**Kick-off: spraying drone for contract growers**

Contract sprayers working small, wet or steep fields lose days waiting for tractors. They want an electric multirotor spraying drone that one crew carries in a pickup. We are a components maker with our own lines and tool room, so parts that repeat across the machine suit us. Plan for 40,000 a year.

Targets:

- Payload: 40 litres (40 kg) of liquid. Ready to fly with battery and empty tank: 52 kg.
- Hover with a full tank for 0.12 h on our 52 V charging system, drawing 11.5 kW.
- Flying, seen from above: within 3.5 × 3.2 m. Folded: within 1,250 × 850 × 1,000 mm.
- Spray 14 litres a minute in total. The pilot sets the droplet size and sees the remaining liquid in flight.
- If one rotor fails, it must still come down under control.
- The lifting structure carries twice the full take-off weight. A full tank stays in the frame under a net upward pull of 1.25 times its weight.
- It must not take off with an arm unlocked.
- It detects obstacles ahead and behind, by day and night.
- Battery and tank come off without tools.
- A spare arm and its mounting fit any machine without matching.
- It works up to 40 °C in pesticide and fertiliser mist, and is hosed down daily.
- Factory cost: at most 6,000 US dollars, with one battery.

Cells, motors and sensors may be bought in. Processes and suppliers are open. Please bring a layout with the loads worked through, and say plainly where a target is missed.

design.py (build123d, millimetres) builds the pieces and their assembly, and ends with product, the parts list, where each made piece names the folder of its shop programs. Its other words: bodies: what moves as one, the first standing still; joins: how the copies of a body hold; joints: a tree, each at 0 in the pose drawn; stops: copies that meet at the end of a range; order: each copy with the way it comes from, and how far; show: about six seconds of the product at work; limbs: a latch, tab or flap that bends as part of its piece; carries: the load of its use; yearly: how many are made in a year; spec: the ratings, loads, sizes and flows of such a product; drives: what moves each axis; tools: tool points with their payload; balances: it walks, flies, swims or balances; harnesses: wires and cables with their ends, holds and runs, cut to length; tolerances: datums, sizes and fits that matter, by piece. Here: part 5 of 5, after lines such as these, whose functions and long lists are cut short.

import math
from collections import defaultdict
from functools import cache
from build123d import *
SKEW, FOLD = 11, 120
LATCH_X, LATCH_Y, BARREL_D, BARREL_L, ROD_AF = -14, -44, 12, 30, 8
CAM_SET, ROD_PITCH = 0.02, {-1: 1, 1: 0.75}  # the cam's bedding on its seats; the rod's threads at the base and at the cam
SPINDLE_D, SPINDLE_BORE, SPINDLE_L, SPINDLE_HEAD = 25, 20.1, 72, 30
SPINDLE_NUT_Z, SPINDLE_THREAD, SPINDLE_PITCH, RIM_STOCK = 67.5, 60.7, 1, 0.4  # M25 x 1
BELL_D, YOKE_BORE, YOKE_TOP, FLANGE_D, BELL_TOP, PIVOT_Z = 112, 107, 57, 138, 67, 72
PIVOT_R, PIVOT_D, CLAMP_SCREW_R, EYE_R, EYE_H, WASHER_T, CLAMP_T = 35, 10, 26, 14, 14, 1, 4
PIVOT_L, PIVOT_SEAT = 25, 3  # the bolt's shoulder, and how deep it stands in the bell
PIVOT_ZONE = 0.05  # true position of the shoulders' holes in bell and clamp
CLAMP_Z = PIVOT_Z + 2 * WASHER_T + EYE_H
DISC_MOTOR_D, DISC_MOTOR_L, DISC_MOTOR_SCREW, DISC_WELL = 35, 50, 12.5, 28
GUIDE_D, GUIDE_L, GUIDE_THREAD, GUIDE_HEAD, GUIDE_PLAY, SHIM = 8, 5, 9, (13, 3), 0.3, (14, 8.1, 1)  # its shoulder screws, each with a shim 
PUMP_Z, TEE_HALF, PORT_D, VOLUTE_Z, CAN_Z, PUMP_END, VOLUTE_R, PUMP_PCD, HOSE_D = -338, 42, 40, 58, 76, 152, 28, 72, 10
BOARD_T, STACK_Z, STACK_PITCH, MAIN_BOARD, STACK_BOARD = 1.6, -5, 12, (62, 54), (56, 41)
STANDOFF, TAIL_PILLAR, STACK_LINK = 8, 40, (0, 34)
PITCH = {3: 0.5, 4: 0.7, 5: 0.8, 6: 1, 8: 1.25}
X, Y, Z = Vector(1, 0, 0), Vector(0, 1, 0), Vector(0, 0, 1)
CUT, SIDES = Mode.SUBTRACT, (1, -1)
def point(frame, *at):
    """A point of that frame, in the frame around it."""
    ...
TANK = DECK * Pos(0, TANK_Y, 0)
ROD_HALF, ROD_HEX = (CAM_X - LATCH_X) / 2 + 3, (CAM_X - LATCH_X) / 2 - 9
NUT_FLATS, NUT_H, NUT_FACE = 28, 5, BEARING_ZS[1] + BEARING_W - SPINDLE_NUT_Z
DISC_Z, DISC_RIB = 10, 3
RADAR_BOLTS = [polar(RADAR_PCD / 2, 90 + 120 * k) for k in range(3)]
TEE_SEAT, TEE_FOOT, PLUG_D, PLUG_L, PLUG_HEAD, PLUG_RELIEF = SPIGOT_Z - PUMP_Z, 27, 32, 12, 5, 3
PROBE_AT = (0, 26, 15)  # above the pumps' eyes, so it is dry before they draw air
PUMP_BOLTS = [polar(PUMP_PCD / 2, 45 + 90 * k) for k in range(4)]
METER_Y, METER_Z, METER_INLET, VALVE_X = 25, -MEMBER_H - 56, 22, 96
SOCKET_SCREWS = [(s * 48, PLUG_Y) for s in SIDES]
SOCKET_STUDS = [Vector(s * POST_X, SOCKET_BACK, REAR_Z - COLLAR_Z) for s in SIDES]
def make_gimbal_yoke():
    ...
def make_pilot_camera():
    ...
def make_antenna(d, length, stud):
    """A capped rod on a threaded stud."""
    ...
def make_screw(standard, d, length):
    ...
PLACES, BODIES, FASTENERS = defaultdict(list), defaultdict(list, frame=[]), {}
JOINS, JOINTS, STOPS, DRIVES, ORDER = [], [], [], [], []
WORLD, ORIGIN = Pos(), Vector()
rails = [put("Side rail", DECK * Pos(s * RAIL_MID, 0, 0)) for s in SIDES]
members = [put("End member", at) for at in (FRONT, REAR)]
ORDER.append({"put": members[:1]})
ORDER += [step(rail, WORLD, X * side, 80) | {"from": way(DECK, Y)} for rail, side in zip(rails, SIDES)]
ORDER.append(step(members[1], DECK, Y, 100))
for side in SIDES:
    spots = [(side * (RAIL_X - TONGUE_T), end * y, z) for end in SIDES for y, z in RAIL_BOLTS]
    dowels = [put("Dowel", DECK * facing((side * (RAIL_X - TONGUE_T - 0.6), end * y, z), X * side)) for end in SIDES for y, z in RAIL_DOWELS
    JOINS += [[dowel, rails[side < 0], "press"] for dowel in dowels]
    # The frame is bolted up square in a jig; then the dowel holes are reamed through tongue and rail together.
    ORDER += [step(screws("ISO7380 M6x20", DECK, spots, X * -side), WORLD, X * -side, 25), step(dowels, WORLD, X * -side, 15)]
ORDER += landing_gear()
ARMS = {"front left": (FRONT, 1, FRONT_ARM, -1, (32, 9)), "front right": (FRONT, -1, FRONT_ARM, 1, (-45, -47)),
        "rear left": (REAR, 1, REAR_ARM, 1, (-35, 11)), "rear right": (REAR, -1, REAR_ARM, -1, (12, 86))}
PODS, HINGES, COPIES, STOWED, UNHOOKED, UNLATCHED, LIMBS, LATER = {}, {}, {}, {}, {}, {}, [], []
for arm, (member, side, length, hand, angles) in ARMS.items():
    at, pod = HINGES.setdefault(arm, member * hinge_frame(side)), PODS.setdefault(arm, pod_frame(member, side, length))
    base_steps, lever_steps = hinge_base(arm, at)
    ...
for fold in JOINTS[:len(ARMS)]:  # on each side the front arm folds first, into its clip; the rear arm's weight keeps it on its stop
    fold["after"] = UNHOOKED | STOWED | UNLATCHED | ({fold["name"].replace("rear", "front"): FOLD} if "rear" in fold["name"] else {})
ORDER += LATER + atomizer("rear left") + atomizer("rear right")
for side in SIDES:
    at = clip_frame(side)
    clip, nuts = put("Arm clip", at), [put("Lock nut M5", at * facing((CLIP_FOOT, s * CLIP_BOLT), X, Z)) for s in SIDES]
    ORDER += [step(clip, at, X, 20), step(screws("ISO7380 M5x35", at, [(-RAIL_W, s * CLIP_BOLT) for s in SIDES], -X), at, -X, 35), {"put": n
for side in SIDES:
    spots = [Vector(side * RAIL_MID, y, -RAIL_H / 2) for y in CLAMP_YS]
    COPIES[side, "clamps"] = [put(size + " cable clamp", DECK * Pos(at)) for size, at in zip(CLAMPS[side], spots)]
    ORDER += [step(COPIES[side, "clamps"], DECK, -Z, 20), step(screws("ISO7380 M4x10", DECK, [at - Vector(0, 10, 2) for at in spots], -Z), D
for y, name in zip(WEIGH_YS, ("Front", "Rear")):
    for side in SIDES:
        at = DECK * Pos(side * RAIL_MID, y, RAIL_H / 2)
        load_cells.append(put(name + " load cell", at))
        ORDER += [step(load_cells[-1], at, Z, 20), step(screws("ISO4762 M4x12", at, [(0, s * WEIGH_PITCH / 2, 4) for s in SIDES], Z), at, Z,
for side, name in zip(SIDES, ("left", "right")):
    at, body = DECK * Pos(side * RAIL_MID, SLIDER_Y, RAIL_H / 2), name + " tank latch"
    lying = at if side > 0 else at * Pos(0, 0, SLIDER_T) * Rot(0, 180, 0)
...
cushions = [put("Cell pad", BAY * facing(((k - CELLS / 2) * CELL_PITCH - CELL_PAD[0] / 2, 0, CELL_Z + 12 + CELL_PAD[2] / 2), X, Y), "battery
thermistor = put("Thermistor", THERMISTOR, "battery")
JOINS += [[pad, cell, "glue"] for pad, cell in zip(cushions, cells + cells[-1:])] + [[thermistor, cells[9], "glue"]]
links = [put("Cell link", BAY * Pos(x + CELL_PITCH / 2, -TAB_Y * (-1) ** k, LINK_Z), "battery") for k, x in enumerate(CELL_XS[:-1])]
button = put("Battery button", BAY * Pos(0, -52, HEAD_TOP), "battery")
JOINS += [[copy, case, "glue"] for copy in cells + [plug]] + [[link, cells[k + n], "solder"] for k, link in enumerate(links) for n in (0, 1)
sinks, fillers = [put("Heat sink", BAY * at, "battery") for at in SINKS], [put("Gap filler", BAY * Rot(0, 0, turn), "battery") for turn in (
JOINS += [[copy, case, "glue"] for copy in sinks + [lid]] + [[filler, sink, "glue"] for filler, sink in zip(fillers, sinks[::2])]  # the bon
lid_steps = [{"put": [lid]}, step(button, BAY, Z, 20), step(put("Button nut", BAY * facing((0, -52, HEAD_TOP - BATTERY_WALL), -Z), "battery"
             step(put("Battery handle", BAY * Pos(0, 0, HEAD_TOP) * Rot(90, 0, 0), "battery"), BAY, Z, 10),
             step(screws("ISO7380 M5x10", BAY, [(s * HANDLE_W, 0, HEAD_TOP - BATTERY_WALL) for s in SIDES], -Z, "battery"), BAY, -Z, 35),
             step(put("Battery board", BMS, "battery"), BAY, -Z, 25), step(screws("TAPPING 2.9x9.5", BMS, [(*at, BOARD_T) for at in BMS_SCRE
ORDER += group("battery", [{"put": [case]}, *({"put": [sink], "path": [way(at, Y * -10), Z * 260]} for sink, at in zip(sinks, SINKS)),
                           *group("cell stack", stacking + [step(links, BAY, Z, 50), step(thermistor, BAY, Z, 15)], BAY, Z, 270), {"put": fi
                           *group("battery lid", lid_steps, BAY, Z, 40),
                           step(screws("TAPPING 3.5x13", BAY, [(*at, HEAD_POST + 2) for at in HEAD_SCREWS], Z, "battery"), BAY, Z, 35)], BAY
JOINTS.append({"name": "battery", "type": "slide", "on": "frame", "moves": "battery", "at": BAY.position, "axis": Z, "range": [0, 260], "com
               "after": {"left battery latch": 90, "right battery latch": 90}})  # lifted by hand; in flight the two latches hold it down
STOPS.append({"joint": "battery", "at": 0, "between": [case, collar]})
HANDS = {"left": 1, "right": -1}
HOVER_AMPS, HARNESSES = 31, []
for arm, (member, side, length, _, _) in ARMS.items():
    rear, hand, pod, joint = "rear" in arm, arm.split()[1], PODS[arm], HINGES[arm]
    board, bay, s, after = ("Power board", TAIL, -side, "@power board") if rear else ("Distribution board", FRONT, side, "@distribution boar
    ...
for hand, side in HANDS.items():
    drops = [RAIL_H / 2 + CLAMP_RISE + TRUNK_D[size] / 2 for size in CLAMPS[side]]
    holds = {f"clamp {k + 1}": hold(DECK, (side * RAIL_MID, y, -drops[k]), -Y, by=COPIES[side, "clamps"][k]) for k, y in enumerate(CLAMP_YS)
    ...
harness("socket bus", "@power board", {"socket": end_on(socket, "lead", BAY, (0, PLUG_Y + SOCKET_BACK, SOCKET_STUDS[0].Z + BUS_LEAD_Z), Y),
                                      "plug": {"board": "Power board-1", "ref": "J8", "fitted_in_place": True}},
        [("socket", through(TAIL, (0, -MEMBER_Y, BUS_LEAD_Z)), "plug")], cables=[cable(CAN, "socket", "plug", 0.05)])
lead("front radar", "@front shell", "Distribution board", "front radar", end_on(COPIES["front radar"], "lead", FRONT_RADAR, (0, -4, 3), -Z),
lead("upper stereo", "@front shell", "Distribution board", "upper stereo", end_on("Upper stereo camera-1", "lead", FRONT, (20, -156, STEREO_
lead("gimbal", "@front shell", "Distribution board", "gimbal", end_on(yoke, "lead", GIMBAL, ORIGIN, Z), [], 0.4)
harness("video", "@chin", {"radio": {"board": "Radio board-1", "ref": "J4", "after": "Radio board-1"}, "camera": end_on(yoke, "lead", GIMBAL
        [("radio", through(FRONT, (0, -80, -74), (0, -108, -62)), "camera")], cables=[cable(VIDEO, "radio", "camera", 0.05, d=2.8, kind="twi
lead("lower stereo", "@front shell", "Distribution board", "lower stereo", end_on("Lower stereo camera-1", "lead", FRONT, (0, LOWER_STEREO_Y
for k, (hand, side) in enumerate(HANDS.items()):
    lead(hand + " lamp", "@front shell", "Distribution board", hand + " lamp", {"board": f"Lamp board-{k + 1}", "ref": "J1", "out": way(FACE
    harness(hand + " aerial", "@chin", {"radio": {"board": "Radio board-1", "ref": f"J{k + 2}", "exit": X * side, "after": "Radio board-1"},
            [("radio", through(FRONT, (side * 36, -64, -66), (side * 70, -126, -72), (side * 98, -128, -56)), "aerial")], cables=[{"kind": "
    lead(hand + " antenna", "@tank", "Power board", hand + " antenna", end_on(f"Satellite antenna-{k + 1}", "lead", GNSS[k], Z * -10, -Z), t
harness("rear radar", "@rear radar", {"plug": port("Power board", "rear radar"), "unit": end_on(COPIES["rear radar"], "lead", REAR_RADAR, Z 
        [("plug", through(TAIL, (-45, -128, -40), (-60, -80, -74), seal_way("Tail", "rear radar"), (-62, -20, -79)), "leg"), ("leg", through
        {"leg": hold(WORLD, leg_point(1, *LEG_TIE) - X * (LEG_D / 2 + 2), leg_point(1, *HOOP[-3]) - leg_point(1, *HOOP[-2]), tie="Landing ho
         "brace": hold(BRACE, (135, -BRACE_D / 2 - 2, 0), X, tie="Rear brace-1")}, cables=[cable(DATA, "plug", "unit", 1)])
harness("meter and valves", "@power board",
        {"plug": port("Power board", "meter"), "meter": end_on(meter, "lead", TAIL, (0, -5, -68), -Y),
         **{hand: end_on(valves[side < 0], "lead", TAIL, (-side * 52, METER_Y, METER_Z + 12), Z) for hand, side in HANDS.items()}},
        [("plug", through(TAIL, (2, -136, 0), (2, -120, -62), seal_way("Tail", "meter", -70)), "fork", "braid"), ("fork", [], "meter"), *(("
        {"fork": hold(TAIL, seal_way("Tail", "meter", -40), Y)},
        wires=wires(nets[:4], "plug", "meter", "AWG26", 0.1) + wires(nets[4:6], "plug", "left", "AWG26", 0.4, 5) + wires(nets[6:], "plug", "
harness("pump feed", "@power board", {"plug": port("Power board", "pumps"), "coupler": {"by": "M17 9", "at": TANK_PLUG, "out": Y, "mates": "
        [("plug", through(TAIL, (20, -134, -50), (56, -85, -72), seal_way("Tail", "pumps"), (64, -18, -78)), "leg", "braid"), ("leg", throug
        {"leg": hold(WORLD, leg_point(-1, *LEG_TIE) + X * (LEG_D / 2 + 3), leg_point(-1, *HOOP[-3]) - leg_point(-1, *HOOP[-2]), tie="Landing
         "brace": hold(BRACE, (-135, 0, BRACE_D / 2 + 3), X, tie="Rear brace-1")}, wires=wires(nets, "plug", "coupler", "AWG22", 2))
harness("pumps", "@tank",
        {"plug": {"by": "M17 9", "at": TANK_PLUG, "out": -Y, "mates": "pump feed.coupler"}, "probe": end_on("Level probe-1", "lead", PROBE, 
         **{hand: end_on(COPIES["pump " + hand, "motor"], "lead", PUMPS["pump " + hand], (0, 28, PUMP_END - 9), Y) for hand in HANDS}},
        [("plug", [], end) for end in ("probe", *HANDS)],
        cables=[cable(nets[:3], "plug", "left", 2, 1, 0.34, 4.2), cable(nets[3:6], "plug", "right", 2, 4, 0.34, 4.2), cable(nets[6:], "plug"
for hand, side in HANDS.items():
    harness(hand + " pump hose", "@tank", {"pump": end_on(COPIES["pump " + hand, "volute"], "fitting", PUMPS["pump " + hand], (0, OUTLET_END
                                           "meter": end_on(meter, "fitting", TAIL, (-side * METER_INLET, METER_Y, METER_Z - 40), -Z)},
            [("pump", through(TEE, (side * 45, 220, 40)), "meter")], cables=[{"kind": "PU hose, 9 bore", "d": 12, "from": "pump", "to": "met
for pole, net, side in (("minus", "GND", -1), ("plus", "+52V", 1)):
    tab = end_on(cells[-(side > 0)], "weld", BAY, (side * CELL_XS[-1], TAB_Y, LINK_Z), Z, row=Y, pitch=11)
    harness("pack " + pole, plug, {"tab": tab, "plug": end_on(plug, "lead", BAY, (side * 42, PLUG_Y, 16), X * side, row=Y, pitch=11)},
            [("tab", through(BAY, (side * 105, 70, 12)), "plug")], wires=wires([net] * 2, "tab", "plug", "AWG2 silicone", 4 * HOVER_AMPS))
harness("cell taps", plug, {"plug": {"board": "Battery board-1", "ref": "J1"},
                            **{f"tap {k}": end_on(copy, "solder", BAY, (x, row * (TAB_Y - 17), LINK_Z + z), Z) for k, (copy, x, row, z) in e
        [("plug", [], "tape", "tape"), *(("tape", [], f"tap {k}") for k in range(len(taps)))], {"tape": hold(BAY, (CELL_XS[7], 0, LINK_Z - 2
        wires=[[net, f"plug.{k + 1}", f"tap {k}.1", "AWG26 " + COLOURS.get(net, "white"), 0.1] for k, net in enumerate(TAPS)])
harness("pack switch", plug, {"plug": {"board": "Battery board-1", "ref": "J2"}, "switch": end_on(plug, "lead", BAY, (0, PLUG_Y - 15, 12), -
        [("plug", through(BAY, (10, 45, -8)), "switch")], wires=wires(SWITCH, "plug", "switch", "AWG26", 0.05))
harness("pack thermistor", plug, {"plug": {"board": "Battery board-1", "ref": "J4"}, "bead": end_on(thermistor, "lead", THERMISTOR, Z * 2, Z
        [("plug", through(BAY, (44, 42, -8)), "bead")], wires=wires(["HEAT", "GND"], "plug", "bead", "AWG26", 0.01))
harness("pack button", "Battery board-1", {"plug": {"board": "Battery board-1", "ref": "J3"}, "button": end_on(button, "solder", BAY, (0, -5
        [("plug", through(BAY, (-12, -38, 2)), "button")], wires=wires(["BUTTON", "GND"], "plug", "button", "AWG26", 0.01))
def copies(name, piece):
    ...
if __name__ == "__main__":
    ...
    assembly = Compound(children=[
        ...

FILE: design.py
        *copies("Gimbal yoke", make_gimbal_yoke()),  # Gimbal yoke
        *copies("Pilot camera", make_pilot_camera()),  # Pilot camera
        *copies("Radio aerial", make_antenna(12, 90, 8)),  # Radio aerial
        *copies("Satellite antenna", make_antenna(34, 42, 12)),  # Satellite antenna
        *copies("Button screw M3x6", make_screw("ISO7380", 3, 6)),  # Button screw M3x6
        *copies("Button screw M3x8", make_screw("ISO7380", 3, 8)),  # Button screw M3x8
        *copies("Button screw M4x10", make_screw("ISO7380", 4, 10)),  # Button screw M4x10
        *copies("Button screw M4x12", make_screw("ISO7380", 4, 12)),  # Button screw M4x12
        *copies("Button screw M4x25", make_screw("ISO7380", 4, 25)),  # Button screw M4x25
        *copies("Button screw M5x10", make_screw("ISO7380", 5, 10)),  # Button screw M5x10
        *copies("Button screw M5x12", make_screw("ISO7380", 5, 12)),  # Button screw M5x12
        *copies("Button screw M5x35", make_screw("ISO7380", 5, 35)),  # Button screw M5x35
        *copies("Button screw M5x45", make_screw("ISO7380", 5, 45)),  # Button screw M5x45
        *copies("Button screw M5x6", make_screw("ISO7380", 5, 6)),  # Button screw M5x6
        *copies("Button screw M6x12", make_screw("ISO7380", 6, 12)),  # Button screw M6x12
        *copies("Button screw M6x20", make_screw("ISO7380", 6, 20)),  # Button screw M6x20
        *copies("Cap screw M3x12", make_screw("ISO4762", 3, 12)),  # Cap screw M3x12
        *copies("Cap screw M3x30", make_screw("ISO4762", 3, 30)),  # Cap screw M3x30
        *copies("Cap screw M4x10", make_screw("ISO4762", 4, 10)),  # Cap screw M4x10
        *copies("Cap screw M4x12", make_screw("ISO4762", 4, 12)),  # Cap screw M4x12
        *copies("Cap screw M5x12", make_screw("ISO4762", 5, 12)),  # Cap screw M5x12
        *copies("Cap screw M5x30", make_screw("ISO4762", 5, 30)),  # Cap screw M5x30
        *copies("Cap screw M5x35", make_screw("ISO4762", 5, 35)),  # Cap screw M5x35
        *copies("Cap screw M6x16", make_screw("ISO4762", 6, 16)),  # Cap screw M6x16
        *copies("Tapping screw 2.9x9.5", make_screw("TAPPING", 2.9, 9.5)),  # Tapping screw 2.9x9.5
        *copies("Tapping screw 3.5x13", make_screw("TAPPING", 3.5, 13)),  # Tapping screw 3.5x13
    ])


def made(name, material, finish, **more):
    return {name: {"folder": name.lower().replace(" ", "_"), "material": material, "finish": finish} | more}


def bought(name, what, finish=None, grams=None, **more):
    return {name: {"bought": what} | ({"finish": finish, "grams": grams} if finish else {}) | more}


def thread(male, d, pitch, start, end):
    return {"male": male, "d": d, "pitch": pitch, "from": start, "to": end}


def tapped_in(d, spots, depth):
    return [thread(False, d, PITCH[d], at, at + depth) for at in spots]


def located(spots, zone, size="H7"):
    return [{"at": at, "size": size, "position": zone} for at in spots]

def running(turns):
    """Every rotor so many turns on, every pump and disc twice as many, each in its own sense."""
    rotors = {f"{arm} {level} rotor": 360 * turns * ARMS[arm][3] for arm in ARMS for level in ("upper", "lower")}
    return rotors | {f"{unit} {side}": 720 * turns for unit in ("pump", "atomizer") for side in ("left", "right")}


PARKED = {joint: value + running(5).get(joint, 0) for joint, value in STOWED.items()}
FOLDING = [move for hand, side in HANDS.items() for move in (
    {"front " + hand: FOLD}, {"rear " + hand: FOLD, f"rear {hand} lower rotor": PARKED[f"rear {hand} lower rotor"] - 60 * side})]

product = {
    "name": "Coaxial eight-rotor agricultural spraying drone",
    "yearly": 40000,
    "pieces": {
        **made("End member", "aluminium A380", "black paint"),
        **made("Side rail", "aluminium 6061-T6", "#1c1c1e anodised"),
        **made("Hinge base", "aluminium 6061-T6", "#1c1c1e anodised"),
        **made("Arm root", "aluminium 6061-T6", "#1c1c1e anodised"),
        **made("Hinge pin", "stainless steel 420", "stainless steel"),
        **made("Latch rod", "stainless steel 303", "stainless steel", threads=[thread(True, 6, ROD_PITCH[s], Z * s * ROD_HALF, Z * s * ROD_HEX) for s in SIDES]),
        **made("Latch barrel", "stainless steel 303", "stainless steel", threads=[thread(False, 6, ROD_PITCH[-1], X * BARREL_D / 2, X * -BARREL_D / 2)]),
        **made("Cam barrel", "stainless steel 303", "stainless steel", threads=[thread(False, 6, ROD_PITCH[1], X * BARREL_D / 2, X * -BARREL_D / 2)]),
        **made("Arm clip", "TPU", "black rubber"),  # 70 Shore D
        **made("Latch lever", "aluminium 6061-T6", "#1c1c1e anodised"),
        **made("Cam seat", "stainless steel 420", "stainless steel"),
        **made("Lever catch A", "PA6", "black plastic"),
        **made("Lever catch B", "PA6", "black plastic"),
        **made("Tube bung", "rubber EPDM", "black rubber"),
        **made("Loom grommet", "rubber EPDM", "black rubber"),
        **made("Blind grommet", "rubber EPDM", "black rubber"),
        **made("Post grommet", "rubber EPDM", "black rubber"),
        **made("Motor mount", "aluminium A380", "black paint"),
        **made("Motor guard", "PP", "black plastic"),
        **made("Controller case", "aluminium A380", "black paint"),
        **made("Controller lid", "PA6-GF30 V0", "black plastic"),
        **made("Red lens", "PC", "#e0452a plastic", folder="controller_lens"),
        **made("Green lens", "PC", "#2fb596 plastic", folder="controller_lens"),
        **made("Controller board", "FR4", "green plastic"),  # potted in its case up to its sockets
        **made("Motor base", "aluminium A380", "black paint"),
        **made("Motor spindle", "stainless steel 420", "stainless steel", threads=[thread(True, SPINDLE_D, SPINDLE_PITCH, Z * SPINDLE_L, Z * SPINDLE_THREAD)]),
        **made("Spindle nut", "stainless steel 303", "stainless steel", threads=[thread(False, SPINDLE_D, SPINDLE_PITCH, Z * NUT_FACE, Z * NUT_H)]),
        **made("Motor bell", "aluminium A380", "black paint"),
        **made("Inner spacer", "aluminium 6061-T6", "aluminium"),
        **made("Blade clamp", "aluminium A380", "black paint"),
        **made("Hub cap", "TPE", "black rubber"),
        **made("Upper blade CCW", "PA6-GF30", "white plastic"),
        **made("Upper blade CW", "PA6-GF30", "white plastic"),
        **made("Lower blade CCW", "PA6-GF30", "white plastic"),
        **made("Lower blade CW", "PA6-GF30", "white plastic"),
        **made("Blade bush", "aluminium 6061-T6", "aluminium"),
        **made("Atomizer stem", "aluminium 6061-T6", "#1c1c1e anodised"),
        **made("Atomizer shell A", "PA6-GF30", "black plastic"),
        **made("Atomizer shell B", "PA6-GF30", "black plastic"),
        **made("Feed plate", "aluminium A380", "black paint"),
        **made("Spray disc", "acetal (POM)", "black plastic"),
        **made("Disc ring", "acetal (POM)", "black plastic"),
        **made("Landing hoop", "aluminium 6061-T6", "#1c1c1e anodised"),
        **made("Foot", "rubber EPDM", "black rubber"),
        **made("Front leg socket", "aluminium A380", "black paint"),
        **made("Rear leg socket", "aluminium A380", "black paint"),
        **made("Front brace", "aluminium 6061-T6", "#1c1c1e anodised"),
        **made("Rear brace", "aluminium 6061-T6", "#1c1c1e anodised"),
        **made("Brace end", "aluminium A380", "black paint"),
        **made("Leg sleeve", "stainless steel 304", "stainless steel"),
        **made("Brace sleeve", "stainless steel 304", "stainless steel"),
        **made("Board bracket", "aluminium 5052-H32", "aluminium"),
        **made("Nose bracket", "aluminium 5052-H32", "aluminium"),
        **made("Radar hanger", "aluminium 5052-H32", "#1c1c1e anodised"),
        **made("Tank", "HDPE", "#ecebe6 plastic"),
        **made("Tank latch", "stainless steel 304", "blackened steel"),
        **made("Tank cap", "PP", "black plastic"),
        **made("Strainer", "PP", "grey plastic"),
        **made("Outlet tee", "HDPE", "black plastic", threads=[thread(False, PLUG_D, 1.5, Z * -TEE_FOOT, Z * (13 - TEE_FOOT)), thread(False, 12, 1, PROBE_AT, Vector(PROBE_AT) - Y * 11),
            *(thread(True, PORT_D, 1.5, X * s * TEE_HALF, X * s * (TEE_HALF - 11)) for s in SIDES)]),
        **made("Filter plug", "acetal (POM)", "black plastic", threads=[thread(True, PLUG_D, 1.5, Z * -PLUG_L, Z * -PLUG_RELIEF)]),
        **made("Pump collar", "PP-GF30", "black plastic", threads=[thread(False, PORT_D, 1.5, Z * z, Z * 11) for z in (0, 22)]),  # the half toward the pump is left-handed
        **made("Pump volute", "PP-GF30", "black plastic", threads=[thread(True, PORT_D, 1.5, Z * (TEE_HALF + 2), Z * VOLUTE_Z)]),  # left-handed
        **made("Pump can", "PPS-GF40", "black plastic"),
        **made("Impeller", "PPS-GF40", "grey plastic"),
        **made("Battery collar", "PA6-GF30", "black plastic"),
        **made("Battery case", "PC-ABS V0", "#4a4d52 plastic"),
        **made("Battery lid", "PC-ABS V0", "#62666d plastic"),
        **made("Battery handle", "aluminium 6061-T6", "#1c1c1e anodised"),
        **made("Battery latch", "PA6-GF30", "black plastic"),
        **made("Heat sink", "aluminium 6063-T6", "#1c1c1e anodised"),
        **made("Bus post", "copper", "orange paint"),
        **made("Lug barrier", "PBT-GF30 V0", "black plastic"),
        **made("Cell pad", "foam", "black rubber"),
        **made("Cell link", "copper", "copper"),
        **made("Battery board", "FR4", "green plastic"),
        **made("Front shell", "ASA", "#62666d plastic"),
        **made("Chin", "ASA", "#62666d plastic"),
        **made("Nose cover", "ASA", "#62666d plastic"),  # it and both hoods seat on a bead of sealant
        **made("Upper tail cover", "ASA", "#62666d plastic"),
        **made("Lower tail cover", "ASA", "#62666d plastic"),
        **made("Side cover", "ASA", "#62666d plastic"),
        **made("Nose seal", "foam", "black rubber"),  # closed-cell EPDM
        **made("Tail seal", "foam", "black rubber"),  # closed-cell EPDM
        **made("Lamp bezel", "ASA", "black plastic"),
        **made("Lamp board", "FR4", "white plastic"),
        **made("Radar base", "ASA", "#34363a plastic"),
        **made("Radome", "ASA", "#62666d plastic"),
        **made("Distribution board", "FR4", "green plastic"),  # this and the other boards are lacquered against spray
        **made("Power board", "FR4", "green plastic"),
        **made("Spray board", "FR4", "green plastic"),
        **made("Avionics board", "FR4", "green plastic"),
        **made("Radio board", "FR4", "green plastic"),
        **bought("Stator", "frameless outrunner motor 10033, 36 slots 42 poles, 48 rpm/V, 52 V 4000 W", "copper", 760),
        **bought("Magnet ring", "frameless outrunner motor 10033, 36 slots 42 poles, 48 rpm/V, 52 V 4000 W", "black paint", 380),
        **bought("Bearing inner ring", "ball bearing 6805 2RS C3, 25 x 37 x 7", "steel", 8.9),
        **bought("Bearing outer ring", "ball bearing 6805 2RS C3, 25 x 37 x 7", "steel", 22),
        **bought("Blade bolt", "shoulder screw ISO 7379 10 x 25 M8", "blackened steel", 30, threads=[thread(True, 8, 1.25, Z * -PIVOT_L, Z * -(PIVOT_L + 13))]),
        **bought("Blade washer", "PTFE thrust washer 10 x 24 x 1", "black plastic", 1),
        **bought("Blade spring washer", "wave spring 10.2 x 21, 2 high when free, 200 N a mm", "stainless steel", 1),
        **bought("Front left arm tube", "carbon fibre tube 50 x 46, cut to length", "#1b1c1f plastic", 305),  # rolled, cut and drilled to drawing by its supplier
        **bought("Front right arm tube", "carbon fibre tube 50 x 46, cut to length", "#1b1c1f plastic", 305),  # rolled, cut and drilled to drawing by its supplier
        **bought("Rear arm tube", "carbon fibre tube 50 x 46, cut to length", "#1b1c1f plastic", 295),  # rolled, cut and drilled to drawing by its supplier
        **bought("Hinge bush", "flanged polymer bush 12 x 14 x 15", "grey plastic", 1),
        **bought("Pin washer", "large washer ISO 7093 M6, stainless", "stainless steel", 3),
        **bought("Dowel", "ISO2338 6x12"),
        **bought("Disc spring stack", "four disc springs DIN 2093 A 16 in series, 16 x 8.2 x 0.9, 5 high when free, 950 N a mm", "stainless steel", 4.2),
        **bought("Contact washer", "conical washer DIN 6796 6", "zinc steel", 1.4),
        **bought("Arm sensor", "flat inductive proximity switch 8 x 23 x 4, range 1 mm, NPN normally closed, 12 V 0.1 W", "stainless steel", 4),
        **bought("Thermal pad", "silicone thermal gap pad 1 mm, 6 W/m K", "grey rubber", 0.7, material="silicone"),
        **bought("Radio gap pad", "silicone thermal gap pad 1.25 mm", "grey rubber", 5, material="silicone"),
        **bought("Gap filler", "two-part silicone thermal gap filler, 2 W/m K", "grey rubber", 110, material="silicone"),
        **bought("Radio module", "OFDM video and control radio module, 2.4 GHz 2 x 2, 30 dBm, Ethernet and UART, 12 V 7 W", "aluminium", 24),
        **bought("Inertial module", "inertial module with two gyro sets on a gel-damped, weighted carrier, SPI, 3.3 V 0.1 W", "black plastic", 14),
        **bought("Stem nut", "ISO4035 M20x1"),
        **bought("Thin nut M8", "ISO4035 M8"),
        **bought("Thin nut M12", "ISO4035 M12"),
        **bought("Lock nut M4", "ISO10511 M4"),
        **bought("Lock nut M5", "ISO7040 M5"),
        **bought("Disc motor", "sealed brushless motor 3550 with driver, 52 V 400 W", "aluminium", 190, threads=tapped_in(3, [Y * s * DISC_MOTOR_SCREW for s in SIDES], Z * -7)),
        **bought("Disc motor shaft", "sealed brushless motor 3550 with driver, 52 V 400 W", "stainless steel", 6, threads=[thread(True, 4, 0.7, Z * DISC_Z, Z * (DISC_Z + 9))]),
        **bought("Latch insert", "INSERT M4x6"),
        **bought("Latch spring washer", "wave spring 4.3 x 9, 1.5 high when free, 40 N a mm", "stainless steel", 0.2),
        **bought("Nose insert", "flanged press-in nut M4, brass", "brass", 3, threads=[thread(False, 4, 0.7, Z * -2.4, Z * 4)]),
        **bought("Clinch standoff", "STANDOFF M3x8"),
        **bought("Bracket foot", "STANDOFF M4x5"),
        **bought("Long board pillar", "hexagon pillar M3 x 40, male-female, brass", "brass", 8, threads=[thread(False, 3, 0.5, ORIGIN, Z * -7), thread(True, 3, 0.5, Z * -TAIL_PILLAR, Z * -(TAIL_PILLAR + 6))]),
        **bought("Board pillar", "hexagon pillar M3 x 12, male-female, brass", "brass", 2, threads=[thread(False, 3, 0.5, ORIGIN, Z * -7), thread(True, 3, 0.5, Z * -STACK_PITCH, Z * -(STACK_PITCH + 6))]),
        **bought("Large cable clamp", "screw-mount nylon cable clamp 20 mm", "black plastic", 2),
        **bought("Small cable clamp", "screw-mount nylon cable clamp 8 mm", "black plastic", 1),
        **bought("Medium cable clamp", "screw-mount nylon cable clamp 9 mm", "black plastic", 1),
        **bought("Stacking header", "board stacking connector 2 x 16, 2.54 pitch, 12 high", "black plastic", 5),
        **bought("Front load cell", "load cell 30 kg with tall button, 5 V", "aluminium", 35),
        **bought("Rear load cell", "load cell 30 kg with short button, 5 V", "aluminium", 35),
        **bought("Tank latch screw", "low-head shoulder screw 8 x 5 M6, stainless", "stainless steel", 6.5, threads=[thread(True, 6, PITCH[6], Z * -GUIDE_L, Z * -(GUIDE_L + GUIDE_THREAD))]),
        **bought("Tank latch shim", "shim ring DIN 988 8 x 14 x 1, stainless", "stainless steel", 0.8),

        **bought("Tank latch spring", "wave spring 8.2 x 13, 1 high when free, 100 N a mm", "stainless steel", 0.15),
        **bought("Flow meter", "two-channel electromagnetic flow meter with 12 mm push-in couplings, 12 V 1 W", "#62666d plastic", 230, threads=[thread(False, 16, 1.5, (s * 42, METER_Y, METER_Z), (s * 32, METER_Y, METER_Z)) for s in SIDES]),
        **bought("Spray valve", "solenoid valve, normally closed, 12 V 5 W", "black plastic", 95, threads=[thread(True, 16, 1.5, ORIGIN, X * -9)]),
        **bought("Level probe", "empty-tank probe M12 x 1 with seal, 12 V 0.1 W", "black plastic", 12, threads=[thread(True, 12, 1, ORIGIN, Z * -11)]),
        **bought("Outlet filter", "strainer sleeve 50 mesh, 29 x 44", "stainless steel", 5),
        **bought("Port gasket", "flat gasket FKM 38 x 32.5 x 2.5", "black rubber", 1, material="rubber FKM"),
        **bought("Cap gasket", "closed-cell EPDM foam gasket 110 x 100.5 x 3", "black rubber", 1, material="foam"),
        **bought("Vent valve", "breather valve M12 with seal", "black plastic", 3, threads=[thread(True, 12, 1.75, ORIGIN, Z * -11)]),
        **bought("Pump motor", "brushless pump motor with driver and magnet coupling, 52 V 110 W", "black paint", 260, threads=tapped_in(3, [p + Z * (CAN_Z + 3) for p in PUMP_BOLTS], Z * 8)),
        **bought("Magnet cup", "brushless pump motor with driver and magnet coupling, 52 V 110 W", "zinc steel", 90),
        **bought("Pump spindle", "headed alumina pin 5 x 37", "white plastic", 4),
        **bought("Impeller magnet", "encapsulated ring magnet 24 x 10 x 18", "black plastic", 40),
        **bought("Pump O-ring", "ORING 52x2"),  # in FKM
        **bought("Cell", "lithium polymer pouch cell 3.73 V 30 Ah", "aluminium", 740),
        **bought("Thermistor", "NTC thermistor 10k with leads", "black plastic", 0.1),
        **bought("Battery plug", "blade battery plug with 600 A fuse, shunt, solid-state switch and precharge, 100 V 500 A", "black plastic", 320),
        **bought("Battery socket", "blade battery socket with M6 studs and signal lead, 100 V 500 A", "black plastic", 240,
                 threads=tapped_in(4, [Vector(x, 0, -3) for x, _ in SOCKET_SCREWS], Z * -9) + [thread(True, 6, 1, at, at + Y * 7) for at in SOCKET_STUDS]),
        **bought("Battery button", "sealed push button M16 x 1, 24 V 0.1 A", "black plastic", 6, threads=[thread(True, 16, 1, ORIGIN, Z * -10)]),
        **bought("Button nut", "panel nut M16 x 1", "stainless steel", 2, threads=[thread(False, 16, 1, ORIGIN, Z * 3)]),
        **bought("Lamp lens", "LED collimator lens 20 mm, acrylic", "#f4f1e6 plastic", 3),
        **bought("Radar unit", "phased-array radar module 24 GHz, 12 V 12 W", "aluminium", 380, threads=tapped_in(4, [p + Z * 3 for p in RADAR_BOLTS], Z * 12)),
        **bought("Upper stereo camera", "stereo camera module with depth processor, 126 mm base, 12 V 2 W", "black plastic", 55),
        **bought("Lower stereo camera", "sealed stereo camera module with depth processor, 80 mm base, 12 V 2 W", "black plastic", 110, threads=tapped_in(3, [X * 56, X * -56], Z * -8)),
        **bought("Gimbal yoke", "pilot camera with Ethernet video encoder and tilt gimbal motor, 12 V 4 W", "black plastic", 75, threads=tapped_in(3, [X * 24, X * -24], Z * -8)),
        **bought("Pilot camera", "pilot camera with Ethernet video encoder and tilt gimbal motor, 12 V 4 W", "black plastic", 65),
        **bought("Radio aerial", "stud-mount aerial 2.4 GHz", "black plastic", 16, threads=[thread(True, 8, 1.25, ORIGIN, Z * -10)]),
        **bought("Satellite antenna", "RTK satellite antenna with receiver and compass, 12 V 1 W", "#62666d plastic", 45, threads=[thread(True, 12, 1.75, ORIGIN, Z * -10)]),
        **{name: {"bought": kind} for name, kind in FASTENERS.items()},  # stainless; every thread in metal goes together with a locking compound
    },
    "bodies": BODIES,
    "joins": JOINS,
    "joints": JOINTS,
    "limbs": LIMBS,
    "stops": STOPS,
    "drives": DRIVES,
    "harnesses": HARNESSES,
    "order": ORDER,
    "tolerances": {
        "Motor bell": {"features": located([Vector(s * PIVOT_R, 0, PIVOT_Z - PIVOT_SEAT / 2) for s in SIDES], PIVOT_ZONE, "H9")},
        "Blade clamp": {"features": located([Vector(s * PIVOT_R, 0, CLAMP_Z + CLAMP_T / 2) for s in SIDES], PIVOT_ZONE)},
        "together": [["End member", "Side rail"]],
    },
    "balances": True,
    "tools": [{"on": tank, "at": point(TANK, 0, -70, 0), "payload_kg": 40}],
    "carries": [{"on": [tank], "newtons": 400}],
    "spec": {"grams": 52000, "volts": 52, "watts": 11500, "run_hours": 0.12},  # in a hover with the tank full
    "show": [{"move": running(2), "seconds": 1}, {"move": running(5) | {"camera tilt": 80}, "seconds": 1.5, "steady": True}, {"move": UNHOOKED, "seconds": 0.2},
             {"move": PARKED | {"camera tilt": 0}, "seconds": 0.9}, {"move": UNLATCHED, "seconds": 0.3}, *({"move": move, "seconds": 0.7} for move in FOLDING)],
}
